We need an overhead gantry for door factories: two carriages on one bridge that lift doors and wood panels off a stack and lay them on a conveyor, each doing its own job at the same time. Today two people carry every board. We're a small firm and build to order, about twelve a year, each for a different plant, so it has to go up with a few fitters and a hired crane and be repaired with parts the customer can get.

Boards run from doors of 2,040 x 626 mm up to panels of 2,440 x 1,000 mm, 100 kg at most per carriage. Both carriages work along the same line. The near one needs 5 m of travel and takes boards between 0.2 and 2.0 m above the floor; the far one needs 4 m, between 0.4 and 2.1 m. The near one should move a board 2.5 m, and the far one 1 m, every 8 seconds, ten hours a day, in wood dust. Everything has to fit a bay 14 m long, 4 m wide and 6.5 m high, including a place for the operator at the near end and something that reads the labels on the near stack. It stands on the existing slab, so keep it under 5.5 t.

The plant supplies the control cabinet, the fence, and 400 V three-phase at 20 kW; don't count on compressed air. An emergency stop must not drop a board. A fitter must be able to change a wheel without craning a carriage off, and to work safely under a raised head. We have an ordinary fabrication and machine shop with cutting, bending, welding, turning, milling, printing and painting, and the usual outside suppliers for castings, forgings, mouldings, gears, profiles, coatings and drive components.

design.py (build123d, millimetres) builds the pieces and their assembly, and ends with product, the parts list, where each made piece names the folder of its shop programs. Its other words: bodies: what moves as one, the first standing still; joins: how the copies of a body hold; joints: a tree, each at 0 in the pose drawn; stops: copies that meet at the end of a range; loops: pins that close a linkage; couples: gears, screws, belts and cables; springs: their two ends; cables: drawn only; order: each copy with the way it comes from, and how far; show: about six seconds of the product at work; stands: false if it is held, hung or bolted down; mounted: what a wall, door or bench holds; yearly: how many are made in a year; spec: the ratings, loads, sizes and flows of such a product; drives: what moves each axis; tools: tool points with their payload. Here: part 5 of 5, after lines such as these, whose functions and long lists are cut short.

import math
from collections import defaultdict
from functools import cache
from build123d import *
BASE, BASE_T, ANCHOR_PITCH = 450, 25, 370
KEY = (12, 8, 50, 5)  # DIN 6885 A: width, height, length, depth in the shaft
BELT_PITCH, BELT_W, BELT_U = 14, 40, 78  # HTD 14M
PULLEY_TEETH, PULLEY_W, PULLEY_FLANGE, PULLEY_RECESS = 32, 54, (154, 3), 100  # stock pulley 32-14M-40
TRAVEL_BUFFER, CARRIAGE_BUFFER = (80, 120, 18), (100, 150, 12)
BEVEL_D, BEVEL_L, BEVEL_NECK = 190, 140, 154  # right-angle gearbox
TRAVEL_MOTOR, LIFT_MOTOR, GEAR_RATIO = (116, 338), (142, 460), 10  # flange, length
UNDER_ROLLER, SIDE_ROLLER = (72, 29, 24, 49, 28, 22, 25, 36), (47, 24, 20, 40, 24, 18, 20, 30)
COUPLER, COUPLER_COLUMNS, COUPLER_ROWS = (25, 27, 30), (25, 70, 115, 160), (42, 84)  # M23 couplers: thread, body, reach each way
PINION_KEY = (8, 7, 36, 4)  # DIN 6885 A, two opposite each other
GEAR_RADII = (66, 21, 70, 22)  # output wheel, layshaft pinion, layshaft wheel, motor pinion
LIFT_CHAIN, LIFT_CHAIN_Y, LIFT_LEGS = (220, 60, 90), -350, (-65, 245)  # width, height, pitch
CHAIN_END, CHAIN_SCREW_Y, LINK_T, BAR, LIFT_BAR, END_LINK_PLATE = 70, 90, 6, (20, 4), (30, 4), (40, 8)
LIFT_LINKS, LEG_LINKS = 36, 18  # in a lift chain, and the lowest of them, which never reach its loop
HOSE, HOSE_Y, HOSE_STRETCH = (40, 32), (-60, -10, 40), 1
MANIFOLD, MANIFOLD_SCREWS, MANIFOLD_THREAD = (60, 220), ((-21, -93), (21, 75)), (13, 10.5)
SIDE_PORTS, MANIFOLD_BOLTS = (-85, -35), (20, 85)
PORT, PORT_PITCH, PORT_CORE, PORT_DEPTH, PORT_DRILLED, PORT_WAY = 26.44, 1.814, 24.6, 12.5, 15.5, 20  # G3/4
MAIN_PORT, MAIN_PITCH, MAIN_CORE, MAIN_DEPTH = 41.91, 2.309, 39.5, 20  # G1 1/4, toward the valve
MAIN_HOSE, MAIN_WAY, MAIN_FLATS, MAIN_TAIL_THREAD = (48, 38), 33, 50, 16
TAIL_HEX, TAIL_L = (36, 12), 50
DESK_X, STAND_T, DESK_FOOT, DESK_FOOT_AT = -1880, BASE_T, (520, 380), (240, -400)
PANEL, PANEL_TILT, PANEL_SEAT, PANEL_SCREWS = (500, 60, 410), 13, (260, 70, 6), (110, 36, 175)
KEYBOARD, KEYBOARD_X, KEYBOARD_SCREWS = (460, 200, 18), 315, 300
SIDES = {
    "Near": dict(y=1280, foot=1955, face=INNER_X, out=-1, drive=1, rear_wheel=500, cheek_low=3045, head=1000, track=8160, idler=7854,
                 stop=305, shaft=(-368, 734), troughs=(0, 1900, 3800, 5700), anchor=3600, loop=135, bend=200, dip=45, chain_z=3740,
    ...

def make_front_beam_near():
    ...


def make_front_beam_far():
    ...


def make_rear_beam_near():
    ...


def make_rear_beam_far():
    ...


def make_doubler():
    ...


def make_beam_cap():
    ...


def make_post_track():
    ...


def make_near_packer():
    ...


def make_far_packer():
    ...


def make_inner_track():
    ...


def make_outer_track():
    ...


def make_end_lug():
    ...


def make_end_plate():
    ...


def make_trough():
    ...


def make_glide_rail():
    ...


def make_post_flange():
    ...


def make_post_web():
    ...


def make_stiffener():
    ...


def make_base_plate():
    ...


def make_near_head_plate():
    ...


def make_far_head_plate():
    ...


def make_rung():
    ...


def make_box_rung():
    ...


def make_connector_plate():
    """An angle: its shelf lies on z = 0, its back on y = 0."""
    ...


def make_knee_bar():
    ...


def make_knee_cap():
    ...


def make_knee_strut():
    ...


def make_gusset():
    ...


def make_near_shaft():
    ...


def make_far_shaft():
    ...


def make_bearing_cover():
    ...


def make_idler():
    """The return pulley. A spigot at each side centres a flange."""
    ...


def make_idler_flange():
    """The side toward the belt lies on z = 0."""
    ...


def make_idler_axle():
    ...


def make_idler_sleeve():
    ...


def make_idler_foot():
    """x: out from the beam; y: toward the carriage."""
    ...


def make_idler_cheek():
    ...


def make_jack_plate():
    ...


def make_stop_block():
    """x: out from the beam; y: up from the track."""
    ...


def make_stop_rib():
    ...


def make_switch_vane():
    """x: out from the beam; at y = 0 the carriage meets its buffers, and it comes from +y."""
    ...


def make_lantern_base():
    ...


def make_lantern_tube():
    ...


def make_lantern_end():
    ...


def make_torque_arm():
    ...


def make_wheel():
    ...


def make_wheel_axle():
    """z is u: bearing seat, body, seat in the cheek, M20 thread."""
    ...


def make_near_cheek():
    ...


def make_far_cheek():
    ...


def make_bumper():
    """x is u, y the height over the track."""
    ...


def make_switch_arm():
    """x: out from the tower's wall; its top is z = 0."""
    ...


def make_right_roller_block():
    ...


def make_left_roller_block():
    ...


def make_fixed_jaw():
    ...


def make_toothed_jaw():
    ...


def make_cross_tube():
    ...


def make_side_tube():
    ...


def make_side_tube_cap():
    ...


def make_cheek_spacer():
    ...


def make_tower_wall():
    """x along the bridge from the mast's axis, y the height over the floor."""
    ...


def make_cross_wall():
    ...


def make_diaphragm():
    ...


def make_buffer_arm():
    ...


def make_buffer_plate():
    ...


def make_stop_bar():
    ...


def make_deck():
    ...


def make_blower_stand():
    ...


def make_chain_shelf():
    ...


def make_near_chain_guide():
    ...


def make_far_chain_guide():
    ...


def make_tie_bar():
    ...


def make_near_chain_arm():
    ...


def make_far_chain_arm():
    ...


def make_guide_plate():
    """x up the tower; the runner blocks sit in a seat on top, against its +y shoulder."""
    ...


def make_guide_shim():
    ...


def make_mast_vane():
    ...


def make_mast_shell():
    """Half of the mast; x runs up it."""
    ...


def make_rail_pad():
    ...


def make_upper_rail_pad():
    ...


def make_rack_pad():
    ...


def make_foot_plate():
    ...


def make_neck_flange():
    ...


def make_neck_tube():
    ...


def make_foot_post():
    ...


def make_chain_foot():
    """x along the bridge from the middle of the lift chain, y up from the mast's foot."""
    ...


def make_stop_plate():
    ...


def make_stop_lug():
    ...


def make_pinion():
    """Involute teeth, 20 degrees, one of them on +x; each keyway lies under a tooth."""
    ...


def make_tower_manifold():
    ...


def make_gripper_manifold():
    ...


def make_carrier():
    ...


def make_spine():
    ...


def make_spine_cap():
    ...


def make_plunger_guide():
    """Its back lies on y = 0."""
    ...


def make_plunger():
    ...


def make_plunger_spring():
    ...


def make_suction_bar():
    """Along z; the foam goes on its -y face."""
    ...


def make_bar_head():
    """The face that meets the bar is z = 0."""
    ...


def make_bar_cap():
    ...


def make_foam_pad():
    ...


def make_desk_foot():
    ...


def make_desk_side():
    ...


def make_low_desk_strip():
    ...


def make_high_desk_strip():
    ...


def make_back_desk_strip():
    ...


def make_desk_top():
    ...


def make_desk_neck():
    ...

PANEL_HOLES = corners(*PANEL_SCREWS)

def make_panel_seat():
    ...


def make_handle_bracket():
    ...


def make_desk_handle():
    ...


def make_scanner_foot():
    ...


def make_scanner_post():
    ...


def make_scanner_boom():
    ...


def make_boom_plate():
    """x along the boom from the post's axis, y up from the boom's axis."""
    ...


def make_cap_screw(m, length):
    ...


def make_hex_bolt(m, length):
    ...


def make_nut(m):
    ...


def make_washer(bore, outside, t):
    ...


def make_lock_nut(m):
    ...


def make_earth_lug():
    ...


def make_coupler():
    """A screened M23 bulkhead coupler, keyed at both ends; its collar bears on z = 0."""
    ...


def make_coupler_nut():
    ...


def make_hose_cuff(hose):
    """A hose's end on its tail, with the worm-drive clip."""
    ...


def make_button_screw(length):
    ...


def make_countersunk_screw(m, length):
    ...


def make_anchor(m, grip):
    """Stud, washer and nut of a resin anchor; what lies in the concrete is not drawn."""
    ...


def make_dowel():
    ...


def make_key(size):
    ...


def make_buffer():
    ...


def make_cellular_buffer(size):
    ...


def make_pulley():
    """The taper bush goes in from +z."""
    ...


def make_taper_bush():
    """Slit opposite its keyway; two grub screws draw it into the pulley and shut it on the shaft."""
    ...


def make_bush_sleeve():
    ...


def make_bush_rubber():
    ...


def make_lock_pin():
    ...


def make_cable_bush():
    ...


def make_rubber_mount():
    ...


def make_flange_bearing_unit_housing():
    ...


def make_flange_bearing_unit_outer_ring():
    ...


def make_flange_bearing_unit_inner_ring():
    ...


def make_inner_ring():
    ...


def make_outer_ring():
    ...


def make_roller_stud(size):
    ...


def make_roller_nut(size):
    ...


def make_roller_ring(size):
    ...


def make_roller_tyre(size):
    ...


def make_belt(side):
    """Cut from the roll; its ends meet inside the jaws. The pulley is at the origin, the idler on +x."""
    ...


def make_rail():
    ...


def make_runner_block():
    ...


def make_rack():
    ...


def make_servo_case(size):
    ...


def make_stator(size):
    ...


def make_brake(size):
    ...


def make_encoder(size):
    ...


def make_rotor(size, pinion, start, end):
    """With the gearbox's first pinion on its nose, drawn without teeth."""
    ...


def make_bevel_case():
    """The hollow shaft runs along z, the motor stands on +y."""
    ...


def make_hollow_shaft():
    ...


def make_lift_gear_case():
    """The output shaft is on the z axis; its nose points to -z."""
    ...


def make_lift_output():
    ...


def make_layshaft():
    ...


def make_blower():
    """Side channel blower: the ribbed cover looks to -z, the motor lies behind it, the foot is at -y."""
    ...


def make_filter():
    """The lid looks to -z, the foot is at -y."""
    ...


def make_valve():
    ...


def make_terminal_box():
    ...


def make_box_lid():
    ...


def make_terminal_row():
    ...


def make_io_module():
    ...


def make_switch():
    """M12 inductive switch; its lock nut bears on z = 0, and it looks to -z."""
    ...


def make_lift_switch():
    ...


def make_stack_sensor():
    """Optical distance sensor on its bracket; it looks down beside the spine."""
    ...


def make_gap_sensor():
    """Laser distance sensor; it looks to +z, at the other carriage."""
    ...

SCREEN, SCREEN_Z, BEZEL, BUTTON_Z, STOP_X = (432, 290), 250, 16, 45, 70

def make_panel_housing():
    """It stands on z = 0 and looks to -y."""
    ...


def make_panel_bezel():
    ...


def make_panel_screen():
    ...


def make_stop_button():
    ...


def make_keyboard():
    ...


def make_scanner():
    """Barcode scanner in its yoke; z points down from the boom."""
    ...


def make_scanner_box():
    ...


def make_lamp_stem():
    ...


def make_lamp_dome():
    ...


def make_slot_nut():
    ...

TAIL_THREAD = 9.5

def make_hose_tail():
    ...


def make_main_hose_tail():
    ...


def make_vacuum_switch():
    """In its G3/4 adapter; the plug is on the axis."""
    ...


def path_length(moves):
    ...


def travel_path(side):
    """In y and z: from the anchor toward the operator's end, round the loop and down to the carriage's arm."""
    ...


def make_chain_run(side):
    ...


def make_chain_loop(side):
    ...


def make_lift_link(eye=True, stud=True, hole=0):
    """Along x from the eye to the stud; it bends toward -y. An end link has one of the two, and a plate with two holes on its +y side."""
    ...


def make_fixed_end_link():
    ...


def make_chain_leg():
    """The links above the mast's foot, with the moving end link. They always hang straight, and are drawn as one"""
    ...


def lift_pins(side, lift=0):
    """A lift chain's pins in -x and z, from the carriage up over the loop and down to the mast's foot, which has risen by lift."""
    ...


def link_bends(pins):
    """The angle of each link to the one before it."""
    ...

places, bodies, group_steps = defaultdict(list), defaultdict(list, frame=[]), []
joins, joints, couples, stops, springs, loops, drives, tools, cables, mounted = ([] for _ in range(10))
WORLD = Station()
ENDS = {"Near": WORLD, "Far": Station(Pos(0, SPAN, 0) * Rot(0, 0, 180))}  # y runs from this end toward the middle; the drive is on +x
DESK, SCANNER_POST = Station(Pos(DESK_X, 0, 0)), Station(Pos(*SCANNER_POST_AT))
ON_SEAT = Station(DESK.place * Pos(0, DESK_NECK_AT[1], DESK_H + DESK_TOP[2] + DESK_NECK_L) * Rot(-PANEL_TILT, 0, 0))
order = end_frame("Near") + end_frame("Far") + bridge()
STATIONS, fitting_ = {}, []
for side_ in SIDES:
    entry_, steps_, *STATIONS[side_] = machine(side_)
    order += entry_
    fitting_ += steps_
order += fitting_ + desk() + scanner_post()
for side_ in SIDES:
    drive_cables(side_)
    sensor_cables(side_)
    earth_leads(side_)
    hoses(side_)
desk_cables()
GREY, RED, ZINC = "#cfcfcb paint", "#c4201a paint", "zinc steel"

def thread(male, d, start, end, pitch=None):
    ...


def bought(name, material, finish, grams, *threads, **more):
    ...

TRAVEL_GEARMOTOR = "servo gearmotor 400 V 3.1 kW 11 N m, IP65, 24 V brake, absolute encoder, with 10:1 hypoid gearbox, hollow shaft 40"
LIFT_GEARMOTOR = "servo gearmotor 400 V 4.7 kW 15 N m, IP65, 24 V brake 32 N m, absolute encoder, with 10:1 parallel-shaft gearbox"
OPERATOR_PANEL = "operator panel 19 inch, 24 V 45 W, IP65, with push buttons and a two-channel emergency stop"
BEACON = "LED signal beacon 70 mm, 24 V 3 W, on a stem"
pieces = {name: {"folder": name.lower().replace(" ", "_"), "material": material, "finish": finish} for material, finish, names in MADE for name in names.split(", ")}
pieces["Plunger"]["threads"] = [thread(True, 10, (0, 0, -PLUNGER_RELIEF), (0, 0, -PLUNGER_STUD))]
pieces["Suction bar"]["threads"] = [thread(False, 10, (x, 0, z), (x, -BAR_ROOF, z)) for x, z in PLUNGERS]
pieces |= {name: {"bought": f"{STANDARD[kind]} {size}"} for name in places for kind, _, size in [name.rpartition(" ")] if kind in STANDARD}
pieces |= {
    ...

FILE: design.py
    "Signal coupler": bought("screened M23 bulkhead signal coupler, 12 poles, 160 V 7 A, IP67", "brass", "nickel", 120, thread(True, COUPLER[0], (0, 0, 0), (0, 0, -12), 1.5)),
    "Coupler nut": bought("lock nut DIN46320 M25 x 1.5", "brass", "nickel", 10, thread(False, COUPLER[0], (0, 0, 0), (0, 0, 4), 1.5)),
    "Earth lug": bought("crimp ring terminal M6, 4-6 mm2", "copper", "nickel", 2),
    "Hose cuff": bought("hose cuff 32 mm with worm-drive clip", "rubber", "#b9a070 rubber", 35),
    "Main hose cuff": bought("hose cuff 38 mm with worm-drive clip", "rubber", "#b9a070 rubber", 45),
    "Gap sensor": bought("laser distance sensor 24 V 3 W, 0.2 to 10 m, with foot", "zinc", "#55585a paint", 300),
    "Travel switch": bought("inductive proximity switch M12 x 100, 24 V, range 4 mm", "brass", "nickel", 55, thread(True, 12, (0, 0, 0), (0, 0, -78), 1)),
    "Lift switch": bought("inductive proximity switch M12 x 72, 24 V, range 4 mm", "brass", "nickel", 40, thread(True, 12, (0, 0, 0), (0, 0, -44), 1)),
    "Stack sensor": bought("optical distance sensor 24 V, with bracket", "PC", "black plastic", 350),
    "Panel housing": bought(OPERATOR_PANEL, "aluminium", "#d4d4d6 paint", 6200, *[thread(False, 6, (x, y, 0), (x, y, 14)) for x, y in PANEL_HOLES],
                            thread(False, 22, (STOP_X, -PANEL[1] / 2, BUTTON_Z), (STOP_X, 6 - PANEL[1] / 2, BUTTON_Z), 1)),
    "Panel bezel": bought(OPERATOR_PANEL, "PC", "#33343f plastic", 70),
    "Panel screen": bought(OPERATOR_PANEL, "PC", "#dfe2fa plastic", 450),
    "Stop button": bought(OPERATOR_PANEL, "PC", "red plastic", 45, thread(True, 22, (0, 0, 0), (0, 0, -6), 1)),
    "Keyboard": bought("industrial keyboard 5 V, IP65, in a flat housing", "aluminium", "#6d625c paint", 1900,
                       *[thread(False, 6, (s * KEYBOARD_SCREWS / 2, 0, 0), (s * KEYBOARD_SCREWS / 2, 0, 10)) for s in (-1, 1)]),
    "Scanner": bought("barcode scanner 24 V 6 W, with yoke", "aluminium", "#7d7f7c paint", 1400),
    "Scanner box": bought("scanner connection box 24 V, fieldbus", "PC", "#232548 plastic", 450),
    "Lamp stem": bought(BEACON, "PA6", "black plastic", 280),
    "Lamp dome": bought(BEACON, "PC", "white plastic", 70),

    "Slot nut": bought("T-slot nut for slot 8, M8", "steel", ZINC, 12, thread(False, 8, (0, 0, -4.3), (0, 0, -11.3))),
    "Hose tail": bought("hose tail G3/4 with sealing ring, for 32 mm hose", "aluminium", "aluminium", 85, thread(True, PORT, (0, 0, 0), (0, 0, -TAIL_THREAD), PORT_PITCH)),
    "Main hose tail": bought("hose tail G1 1/4 with sealing ring, for 38 mm hose", "aluminium", "aluminium", 120, thread(True, MAIN_PORT, (0, 0, 0), (0, 0, -MAIN_TAIL_THREAD), MAIN_PITCH)),
    "Vacuum switch": bought("electronic vacuum switch 24 V, 0 to -400 mbar, in a G3/4 adapter with sealing ring", "stainless steel", "stainless steel", 140,
                            thread(True, PORT, (0, 0, 0), (0, 0, -TAIL_THREAD), PORT_PITCH)),
}
for kind, size, grams in (("Under", UNDER_ROLLER, (380, 470, 42)), ("Side", SIDE_ROLLER, (200, 90, 22))):
    roller = f"stud-type track roller bearing {size[0]} x {size[1]} with polyurethane tyre 92 Shore A and eccentric collar, sealed, M{size[2]} x 1.5"
    pieces[f"{kind} roller stud"] = bought(roller, "bearing steel 100Cr6", "blackened steel", grams[0], thread(True, size[2], (0, 0, -size[5]), (0, 0, -size[3]), 1.5))
    pieces[f"{kind} roller nut"] = bought(f"thin nut DIN439 M{size[2]} x 1.5", "steel", ZINC, 2 * size[2], thread(False, size[2], (0, 0, 0), (0, 0, size[2] / 2), 1.5))
    pieces[f"{kind} roller ring"] = bought(roller, "bearing steel 100Cr6", "bright steel", grams[1])
    pieces[f"{kind} roller tyre"] = bought(roller, "polyurethane rubber", "#c9b07a rubber", grams[2])
for kind, unit, grams in (("Travel", TRAVEL_GEARMOTOR, (3300, 5800, 1400, 250, 3600)), ("Lift", LIFT_GEARMOTOR, (5600, 10500, 2600, 250, 6800))):
    for (name, material, finish), mass in zip((("servo case", "aluminium", "#1e1f21 paint"), ("stator", "electrical steel", "copper"), ("brake", "steel", "blackened steel"),
                                               ("encoder", "aluminium", "green plastic"), ("rotor", "steel", "bright steel")), grams):
        pieces[f"{kind} {name}"] = bought(unit, material, finish, mass)
for side_, size in SIDES.items():
    belt_length = 2 * size["idler"] + PULLEY_TEETH * BELT_PITCH
    pieces[f"{side_} belt"] = bought(f"timing belt HTD 14M, 40 wide, steel cords, {belt_length} long", "rubber", "#2a2a28 rubber", round(0.44 * belt_length))
    moves = travel_path(side_)[2]
    for name, length in (("run", moves[0]), ("loop", path_length(moves[1:]))):
        pieces[f"{side_} chain {name}"] = bought(f"energy chain 185 x 50, R {size['bend']}, with end brackets", "PA6-GF30", "#2c2c2a plastic", round(2.2 * length))
for name, links_ in (("Lift link", 1), ("Fixed end link", 1), ("Chain leg", LEG_LINKS + 1)):
    pieces[name] = bought("energy chain 220 x 60, pitch 90, with end links and steel thread inserts", "PA6-GF30", "black plastic", 155 * links_)
pieces["Chain leg"]["threads"] = [thread(False, 8, *[(LEG_LINKS * LIFT_CHAIN[2] + CHAIN_END / 2, LIFT_CHAIN[1] / 2 - deep, s * CHAIN_SCREW_Y) for deep in (0, END_LINK_PLATE[1])]) for s in (-1, 1)]

# The work cycle: each carriage picks at one place and lays down at another. Moves are (from second, to second, millimetres)
CYCLE = {
    "near travel": [(1.1, 3.3, 3100), (4.8, 7, -3100)],
    "near lift": [(0, 0.4, -160), (0.5, 1.6, 760), (3, 4.1, -800), (4.2, 5, 500), (6.4, 7, -300)],
    "far travel": [(2.5, 3.9, 1300), (5.6, 7, -1300)],
    "far lift": [(0, 1.4, -1100), (1.5, 2.8, 1000), (3.7, 4.7, -700), (4.8, 5.9, 800)],
    **{f"near bar {k}": [(0.2, 0.4, 20), (0.5, 0.7, -20), (3.9, 4.1, 20), (4.2, 4.4, -20)] for k in (1, 2, 3, 4)},
}
CYCLE_STEPS, TICK = 56, 0.125
TRAVEL_RAMP, LIFT_RAMP = 0.65, 0.3  # seconds to full speed: with the payload this asks 2.4 kN of a travel drive and 6 kN of a lift drive


def share_done(t, total, ramp):
    """A servo move: up to speed, on at that speed, and down again."""
    t, ramp = min(max(t, 0), total), min(ramp, total / 2)
    return (t - ramp / 2 + (max(0, ramp - t) ** 2 - max(0, t - total + ramp) ** 2) / (2 * ramp)) / (total - ramp)


def pose(t):
    """The axes at second t, and the links of the lift chains that roll with them."""
    move = {axis: round(sum(mm * share_done(t - start, end - start, TRAVEL_RAMP if "travel" in axis else LIFT_RAMP) for start, end, mm in moves), 1)
            for axis, moves in CYCLE.items()}
    for side in SIDES:
        now, rest = (link_bends(lift_pins(side, lift)[:-LEG_LINKS]) for lift in (move[f"{side.lower()} lift"], 0))
        move |= {f"{side.lower()} link {k}": round(a - b, 6) for k, (a, b) in enumerate(zip(now, rest), 1)}
    return move


def copies(name, shape):
    return [place * shape for place in places[name]]


if __name__ == "__main__":
    assembly = Compound(children=[
        *copies("Front beam near", make_front_beam_near()),  # Front beam near
        *copies("Front beam far", make_front_beam_far()),  # Front beam far
        *copies("Rear beam near", make_rear_beam_near()),  # Rear beam near
        *copies("Rear beam far", make_rear_beam_far()),  # Rear beam far
        *copies("Post track", make_post_track()),  # Post track
        *copies("Inner track", make_inner_track()),  # Inner track
        *copies("Outer track", make_outer_track()),  # Outer track
        *copies("Doubler", make_doubler()),  # Doubler
        *copies("Beam cap", make_beam_cap()),  # Beam cap
        *copies("Near packer", make_near_packer()),  # Near packer
        *copies("Far packer", make_far_packer()),  # Far packer
        *copies("End lug", make_end_lug()),  # End lug
        *copies("End plate", make_end_plate()),  # End plate
        *copies("Post flange", make_post_flange()),  # Post flange
        *copies("Post web", make_post_web()),  # Post web
        *copies("Stiffener", make_stiffener()),  # Stiffener
        *copies("Base plate", make_base_plate()),  # Base plate
        *copies("Near head plate", make_near_head_plate()),  # Near head plate
        *copies("Far head plate", make_far_head_plate()),  # Far head plate
        *copies("Rung", make_rung()),  # Rung
        *copies("Box rung", make_box_rung()),  # Box rung
        *copies("Knee bar", make_knee_bar()),  # Knee bar
        *copies("Knee cap", make_knee_cap()),  # Knee cap
        *copies("Knee strut", make_knee_strut()),  # Knee strut
        *copies("Gusset", make_gusset()),  # Gusset
        *copies("Idler foot", make_idler_foot()),  # Idler foot
        *copies("Idler cheek", make_idler_cheek()),  # Idler cheek
        *copies("Jack plate", make_jack_plate()),  # Jack plate
        *copies("Stop block", make_stop_block()),  # Stop block
        *copies("Stop rib", make_stop_rib()),  # Stop rib
        *copies("Switch vane", make_switch_vane()),  # Switch vane
        *copies("Lantern base", make_lantern_base()),  # Lantern base
        *copies("Lantern tube", make_lantern_tube()),  # Lantern tube
        *copies("Lantern end", make_lantern_end()),  # Lantern end
        *copies("Torque arm", make_torque_arm()),  # Torque arm
        *copies("Blower stand", make_blower_stand()),  # Blower stand
        *copies("Desk foot", make_desk_foot()),  # Desk foot
        *copies("Desk side", make_desk_side()),  # Desk side
        *copies("Low desk strip", make_low_desk_strip()),  # Low desk strip
        *copies("High desk strip", make_high_desk_strip()),  # High desk strip
        *copies("Back desk strip", make_back_desk_strip()),  # Back desk strip
        *copies("Desk top", make_desk_top()),  # Desk top
        *copies("Desk neck", make_desk_neck()),  # Desk neck
        *copies("Panel seat", make_panel_seat()),  # Panel seat
        *copies("Handle bracket", make_handle_bracket()),  # Handle bracket
        *copies("Desk handle", make_desk_handle()),  # Desk handle
        *copies("Near cheek", make_near_cheek()),  # Near cheek
        *copies("Far cheek", make_far_cheek()),  # Far cheek
        *copies("Right roller block", make_right_roller_block()),  # Right roller block
        *copies("Left roller block", make_left_roller_block()),  # Left roller block
        *copies("Fixed jaw", make_fixed_jaw()),  # Fixed jaw
        *copies("Cross tube", make_cross_tube()),  # Cross tube
        *copies("Side tube", make_side_tube()),  # Side tube
        *copies("Side tube cap", make_side_tube_cap()),  # Side tube cap
        *copies("Cheek spacer", make_cheek_spacer()),  # Cheek spacer
        *copies("Tower wall", make_tower_wall()),  # Tower wall
        *copies("Cross wall", make_cross_wall()),  # Cross wall
        *copies("Stop bar", make_stop_bar()),  # Stop bar
        *copies("Deck", make_deck()),  # Deck
        *copies("Chain shelf", make_chain_shelf()),  # Chain shelf
        *copies("Near chain guide", make_near_chain_guide()),  # Near chain guide
        *copies("Far chain guide", make_far_chain_guide()),  # Far chain guide
        *copies("Near chain arm", make_near_chain_arm()),  # Near chain arm
        *copies("Far chain arm", make_far_chain_arm()),  # Far chain arm
        *copies("Chain foot", make_chain_foot()),  # Chain foot
        *copies("Mast shell", make_mast_shell()),  # Mast shell
        *copies("Mast vane", make_mast_vane()),  # Mast vane
        *copies("Bumper", make_bumper()),  # Bumper
        *copies("Diaphragm", make_diaphragm()),  # Diaphragm
        *copies("Buffer arm", make_buffer_arm()),  # Buffer arm
        *copies("Buffer plate", make_buffer_plate()),  # Buffer plate
        *copies("Rail pad", make_rail_pad()),  # Rail pad
        *copies("Upper rail pad", make_upper_rail_pad()),  # Upper rail pad
        *copies("Rack pad", make_rack_pad()),  # Rack pad
        *copies("Foot plate", make_foot_plate()),  # Foot plate
        *copies("Neck flange", make_neck_flange()),  # Neck flange
        *copies("Neck tube", make_neck_tube()),  # Neck tube
        *copies("Stop plate", make_stop_plate()),  # Stop plate
        *copies("Stop lug", make_stop_lug()),  # Stop lug
        *copies("Guide plate", make_guide_plate()),  # Guide plate
        *copies("Bearing cover", make_bearing_cover()),  # Bearing cover
        *copies("Foot post", make_foot_post()),  # Foot post
        *copies("Tie bar", make_tie_bar()),  # Tie bar
        *copies("Idler sleeve", make_idler_sleeve()),  # Idler sleeve
        *copies("Scanner foot", make_scanner_foot()),  # Scanner foot
        *copies("Boom plate", make_boom_plate()),  # Boom plate
        *copies("Trough", make_trough()),  # Trough
        *copies("Connector plate", make_connector_plate()),  # Connector plate
        *copies("Near shaft", make_near_shaft()),  # Near shaft
        *copies("Far shaft", make_far_shaft()),  # Far shaft
        *copies("Wheel", make_wheel()),  # Wheel
        *copies("Idler axle", make_idler_axle()),  # Idler axle
        *copies("Wheel axle", make_wheel_axle()),  # Wheel axle
        *copies("Guide shim", make_guide_shim()),  # Guide shim
        *copies("Pinion", make_pinion()),  # Pinion
        *copies("Plunger", make_plunger()),  # Plunger
        *copies("Plunger spring", make_plunger_spring()),  # Plunger spring
        *copies("Idler", make_idler()),  # Idler
        *copies("Idler flange", make_idler_flange()),  # Idler flange
        *copies("Carrier", make_carrier()),  # Carrier
        *copies("Toothed jaw", make_toothed_jaw()),  # Toothed jaw
        *copies("Tower manifold", make_tower_manifold()),  # Tower manifold
        *copies("Gripper manifold", make_gripper_manifold()),  # Gripper manifold
        *copies("Switch arm", make_switch_arm()),  # Switch arm
        *copies("Spine", make_spine()),  # Spine
        *copies("Suction bar", make_suction_bar()),  # Suction bar
        *copies("Scanner post", make_scanner_post()),  # Scanner post
        *copies("Scanner boom", make_scanner_boom()),  # Scanner boom
        *copies("Glide rail", make_glide_rail()),  # Glide rail
        *copies("Bar head", make_bar_head()),  # Bar head
        *copies("Bar cap", make_bar_cap()),  # Bar cap
        *copies("Spine cap", make_spine_cap()),  # Spine cap
        *copies("Plunger guide", make_plunger_guide()),  # Plunger guide
        *copies("Foam pad", make_foam_pad()),  # Foam pad
        *copies("Washer M16", make_washer(17, 30, 3)),  # Washer M16
        *copies("Hex bolt M16x40", make_hex_bolt(16, 40)),  # Hex bolt M16x40
        *copies("Cap screw M14x40", make_cap_screw(14, 40)),  # Cap screw M14x40
        *copies("Cap screw M10x20", make_cap_screw(10, 20)),  # Cap screw M10x20
        *copies("Thread lock screw M10x20", make_cap_screw(10, 20)),  # Thread lock screw M10x20
        *copies("Cap screw M14x160", make_cap_screw(14, 160)),  # Cap screw M14x160
        *copies("Cap screw M12x55", make_cap_screw(12, 55)),  # Cap screw M12x55
        *copies("Cap screw M10x30", make_cap_screw(10, 30)),  # Cap screw M10x30
        *copies("Cap screw M6x8", make_cap_screw(6, 8)),  # Cap screw M6x8
        *copies("Cap screw M6x12", make_cap_screw(6, 12)),  # Cap screw M6x12
        *copies("Cap screw M4x8", make_cap_screw(4, 8)),  # Cap screw M4x8
        *copies("Countersunk screw M4x12", make_countersunk_screw(4, 12)),  # Countersunk screw M4x12
        *copies("Hex bolt M10x20", make_hex_bolt(10, 20)),  # Hex bolt M10x20
        *copies("Washer M20", make_washer(21, 37, 3)),  # Washer M20
        *copies("Lock nut M20", make_lock_nut(20)),  # Lock nut M20
        *copies("Cap screw M6x35", make_cap_screw(6, 35)),  # Cap screw M6x35
        *copies("Cap screw M12x25", make_cap_screw(12, 25)),  # Cap screw M12x25
        *copies("Cap screw M8x20", make_cap_screw(8, 20)),  # Cap screw M8x20
        *copies("Cap screw M8x25", make_cap_screw(8, 25)),  # Cap screw M8x25
        *copies("Cap screw M8x30", make_cap_screw(8, 30)),  # Cap screw M8x30
        *copies("Countersunk screw M10x35", make_countersunk_screw(10, 35)),  # Countersunk screw M10x35
        *copies("Hex bolt M10x30", make_hex_bolt(10, 30)),  # Hex bolt M10x30
        *copies("Lock nut M10", make_lock_nut(10)),  # Lock nut M10
        *copies("Cap screw M10x25", make_cap_screw(10, 25)),  # Cap screw M10x25
        *copies("Button screw M6x10", make_button_screw(10)),  # Button screw M6x10
        *copies("Button screw M6x16", make_button_screw(16)),  # Button screw M6x16
        *copies("Cap screw M8x16", make_cap_screw(8, 16)),  # Cap screw M8x16
        *copies("Lock nut M8", make_lock_nut(8)),  # Lock nut M8
        *copies("Cap screw M12x30", make_cap_screw(12, 30)),  # Cap screw M12x30
        *copies("Nut M8", make_nut(8)),  # Nut M8
        *copies("Hex bolt M8x130", make_hex_bolt(8, 130)),  # Hex bolt M8x130
        *copies("Washer M8", make_washer(8.4, 16, 1.6)),  # Washer M8
        *copies("Cap screw M8x50", make_cap_screw(8, 50)),  # Cap screw M8x50
        *copies("Cap screw M6x16", make_cap_screw(6, 16)),  # Cap screw M6x16
        *copies("Countersunk screw M8x110", make_countersunk_screw(8, 110)),  # Countersunk screw M8x110
        *copies("Cap screw M6x70", make_cap_screw(6, 70)),  # Cap screw M6x70
        *copies("Cap screw M6x20", make_cap_screw(6, 20)),  # Cap screw M6x20
        *copies("Hex bolt M12x45", make_hex_bolt(12, 45)),  # Hex bolt M12x45
        *copies("Lock nut M12", make_lock_nut(12)),  # Lock nut M12
        *copies("Hex bolt M12x130", make_hex_bolt(12, 130)),  # Hex bolt M12x130
        *copies("Countersunk screw M10x45", make_countersunk_screw(10, 45)),  # Countersunk screw M10x45
        *copies("Floor anchor", make_anchor(20, BASE_T)),  # Floor anchor
        *copies("Stand anchor", make_anchor(12, STAND_T)),  # Stand anchor
        *copies("Dowel", make_dowel()),  # Dowel
        *copies("Plunger washer", make_washer(8.4, 30, 2)),  # Plunger washer
        *copies("Large washer M10", make_washer(10.5, 30, 2.5)),  # Large washer M10
        *copies("Pinion washer", make_washer(10.5, 36, 3)),  # Pinion washer
        *copies("Shaft washer", make_washer(10.5, 50, 4)),  # Shaft washer
        *copies("Key 12x8x50", make_key(KEY)),  # Key 12x8x50
        *copies("Key 8x7x36", make_key(PINION_KEY)),  # Key 8x7x36
        *copies("Buffer", make_buffer()),  # Buffer
        *copies("Travel buffer", make_cellular_buffer(TRAVEL_BUFFER)),  # Travel buffer
        *copies("Carriage buffer", make_cellular_buffer(CARRIAGE_BUFFER)),  # Carriage buffer
        *copies("Pulley", make_pulley()),  # Pulley
        *copies("Taper bush", make_taper_bush()),  # Taper bush
        *copies("Bush sleeve", make_bush_sleeve()),  # Bush sleeve
        *copies("Bush rubber", make_bush_rubber()),  # Bush rubber
        *copies("Lock pin", make_lock_pin()),  # Lock pin
        *copies("Cable bush", make_cable_bush()),  # Cable bush
        *copies("Rubber mount", make_rubber_mount()),  # Rubber mount
        *copies("Bearing housing", make_flange_bearing_unit_housing()),  # Bearing housing
        *copies("Bearing outer ring", make_flange_bearing_unit_outer_ring()),  # Bearing outer ring
        *copies("Bearing inner ring", make_flange_bearing_unit_inner_ring()),  # Bearing inner ring
        *copies("Inner ring", make_inner_ring()),  # Inner ring
        *copies("Outer ring", make_outer_ring()),  # Outer ring
        *copies("Rail", make_rail()),  # Rail
        *copies("Runner block", make_runner_block()),  # Runner block
        *copies("Rack", make_rack()),  # Rack
        *copies("Bevel case", make_bevel_case()),  # Bevel case
        *copies("Hollow shaft", make_hollow_shaft()),  # Hollow shaft
        *copies("Lift gear case", make_lift_gear_case()),  # Lift gear case
        *copies("Lift output", make_lift_output()),  # Lift output
        *copies("Layshaft", make_layshaft()),  # Layshaft
        *copies("Blower", make_blower()),  # Blower
        *copies("Filter", make_filter()),  # Filter
        *copies("Valve", make_valve()),  # Valve
        *copies("Terminal box", make_terminal_box()),  # Terminal box
        *copies("Box lid", make_box_lid()),  # Box lid
        *copies("Terminal row", make_terminal_row()),  # Terminal row
        *copies("IO module", make_io_module()),  # IO module
        *copies("Power coupler", make_coupler()),  # Power coupler
        *copies("Signal coupler", make_coupler()),  # Signal coupler
        *copies("Coupler nut", make_coupler_nut()),  # Coupler nut
        *copies("Earth lug", make_earth_lug()),  # Earth lug
        *copies("Hose cuff", make_hose_cuff(HOSE)),  # Hose cuff
        *copies("Main hose cuff", make_hose_cuff(MAIN_HOSE)),  # Main hose cuff
        *copies("Gap sensor", make_gap_sensor()),  # Gap sensor
        *copies("Travel switch", make_switch()),  # Travel switch
        *copies("Lift switch", make_lift_switch()),  # Lift switch
        *copies("Stack sensor", make_stack_sensor()),  # Stack sensor
        *copies("Panel housing", make_panel_housing()),  # Panel housing
        *copies("Panel bezel", make_panel_bezel()),  # Panel bezel
        *copies("Panel screen", make_panel_screen()),  # Panel screen
        *copies("Stop button", make_stop_button()),  # Stop button
        *copies("Keyboard", make_keyboard()),  # Keyboard
        *copies("Scanner", make_scanner()),  # Scanner
        *copies("Scanner box", make_scanner_box()),  # Scanner box
        *copies("Lamp stem", make_lamp_stem()),  # Lamp stem
        *copies("Lamp dome", make_lamp_dome()),  # Lamp dome
        *copies("Slot nut", make_slot_nut()),  # Slot nut
        *copies("Hose tail", make_hose_tail()),  # Hose tail
        *copies("Main hose tail", make_main_hose_tail()),  # Main hose tail
        *copies("Vacuum switch", make_vacuum_switch()),  # Vacuum switch
        *copies("Under roller stud", make_roller_stud(UNDER_ROLLER)),  # Under roller stud
        *copies("Under roller nut", make_roller_nut(UNDER_ROLLER)),  # Under roller nut
        *copies("Under roller ring", make_roller_ring(UNDER_ROLLER)),  # Under roller ring
        *copies("Under roller tyre", make_roller_tyre(UNDER_ROLLER)),  # Under roller tyre
        *copies("Side roller stud", make_roller_stud(SIDE_ROLLER)),  # Side roller stud
        *copies("Side roller nut", make_roller_nut(SIDE_ROLLER)),  # Side roller nut
        *copies("Side roller ring", make_roller_ring(SIDE_ROLLER)),  # Side roller ring
        *copies("Side roller tyre", make_roller_tyre(SIDE_ROLLER)),  # Side roller tyre
        *copies("Travel servo case", make_servo_case(TRAVEL_MOTOR)),  # Travel servo case
        *copies("Travel stator", make_stator(TRAVEL_MOTOR)),  # Travel stator
        *copies("Travel brake", make_brake(TRAVEL_MOTOR)),  # Travel brake
        *copies("Travel encoder", make_encoder(TRAVEL_MOTOR)),  # Travel encoder
        *copies("Travel rotor", make_rotor(TRAVEL_MOTOR, 24, BEVEL_NECK - 64, BEVEL_NECK - 40)),  # Travel rotor
        *copies("Lift servo case", make_servo_case(LIFT_MOTOR)),  # Lift servo case
        *copies("Lift stator", make_stator(LIFT_MOTOR)),  # Lift stator
        *copies("Lift brake", make_brake(LIFT_MOTOR)),  # Lift brake
        *copies("Lift encoder", make_encoder(LIFT_MOTOR)),  # Lift encoder
        *copies("Lift rotor", make_rotor(LIFT_MOTOR, GEAR_RADII[3], 28, 58)),  # Lift rotor
        *copies("Near belt", make_belt("Near")),  # Near belt
        *copies("Near chain run", make_chain_run("Near")),  # Near chain run
        *copies("Near chain loop", make_chain_loop("Near")),  # Near chain loop
        *copies("Far belt", make_belt("Far")),  # Far belt
        *copies("Far chain run", make_chain_run("Far")),  # Far chain run
        *copies("Far chain loop", make_chain_loop("Far")),  # Far chain loop
        *copies("Lift link", make_lift_link()),  # Lift link
        *copies("Fixed end link", make_fixed_end_link()),  # Fixed end link
        *copies("Chain leg", make_chain_leg()),  # Chain leg
    ])

product = {
    "name": "Overhead gantry panel handling system",
    "yearly": 12,
    "pieces": pieces,
    "bodies": dict(bodies),
    "joins": joins,
    "joints": joints,
    "stops": stops,
    "couples": couples,
    "springs": springs,
    "loops": loops,
    "drives": drives,
    "tools": tools,
    "cables": cables,
    "order": group_steps + order,
    "show": [{"move": pose(k * TICK), "seconds": TICK, "steady": True} for k in range(1, CYCLE_STEPS + 1)],
    "stands": False,
    "mounted": mounted,
    "spec": {
        "grams": 4120000,  # an estimate: 4000 kg for the gantry, 120 for desk and scanner post
        "volts": 400,
        "watts": 20000,
        "work": [{"drive": drive["joint"], "by": "motor", "out": drive["joint"], "travel": joint["range"][1] - joint["range"][0], "newtons": 981 if "lift" in drive["joint"] else 1000,
                  "rated": drive["rated"]} for drive in drives for joint in joints if joint["name"] == drive["joint"]],
        "flows": [{"of": "air", "bar": 0.2, "bore": 19, "in": on_mast.point((LIFT_LEGS[0] + MANIFOLD[0] / 2 + TAIL_L, LIFT_CHAIN_Y + SIDE_PORTS[0], -MANIFOLD[0] / 2)),
                   "out": on_mast.point((LIFT_LEGS[0], LIFT_CHAIN_Y + HOSE_Y[1], TAIL_L))} for _, on_mast in STATIONS.values()],
    },
}
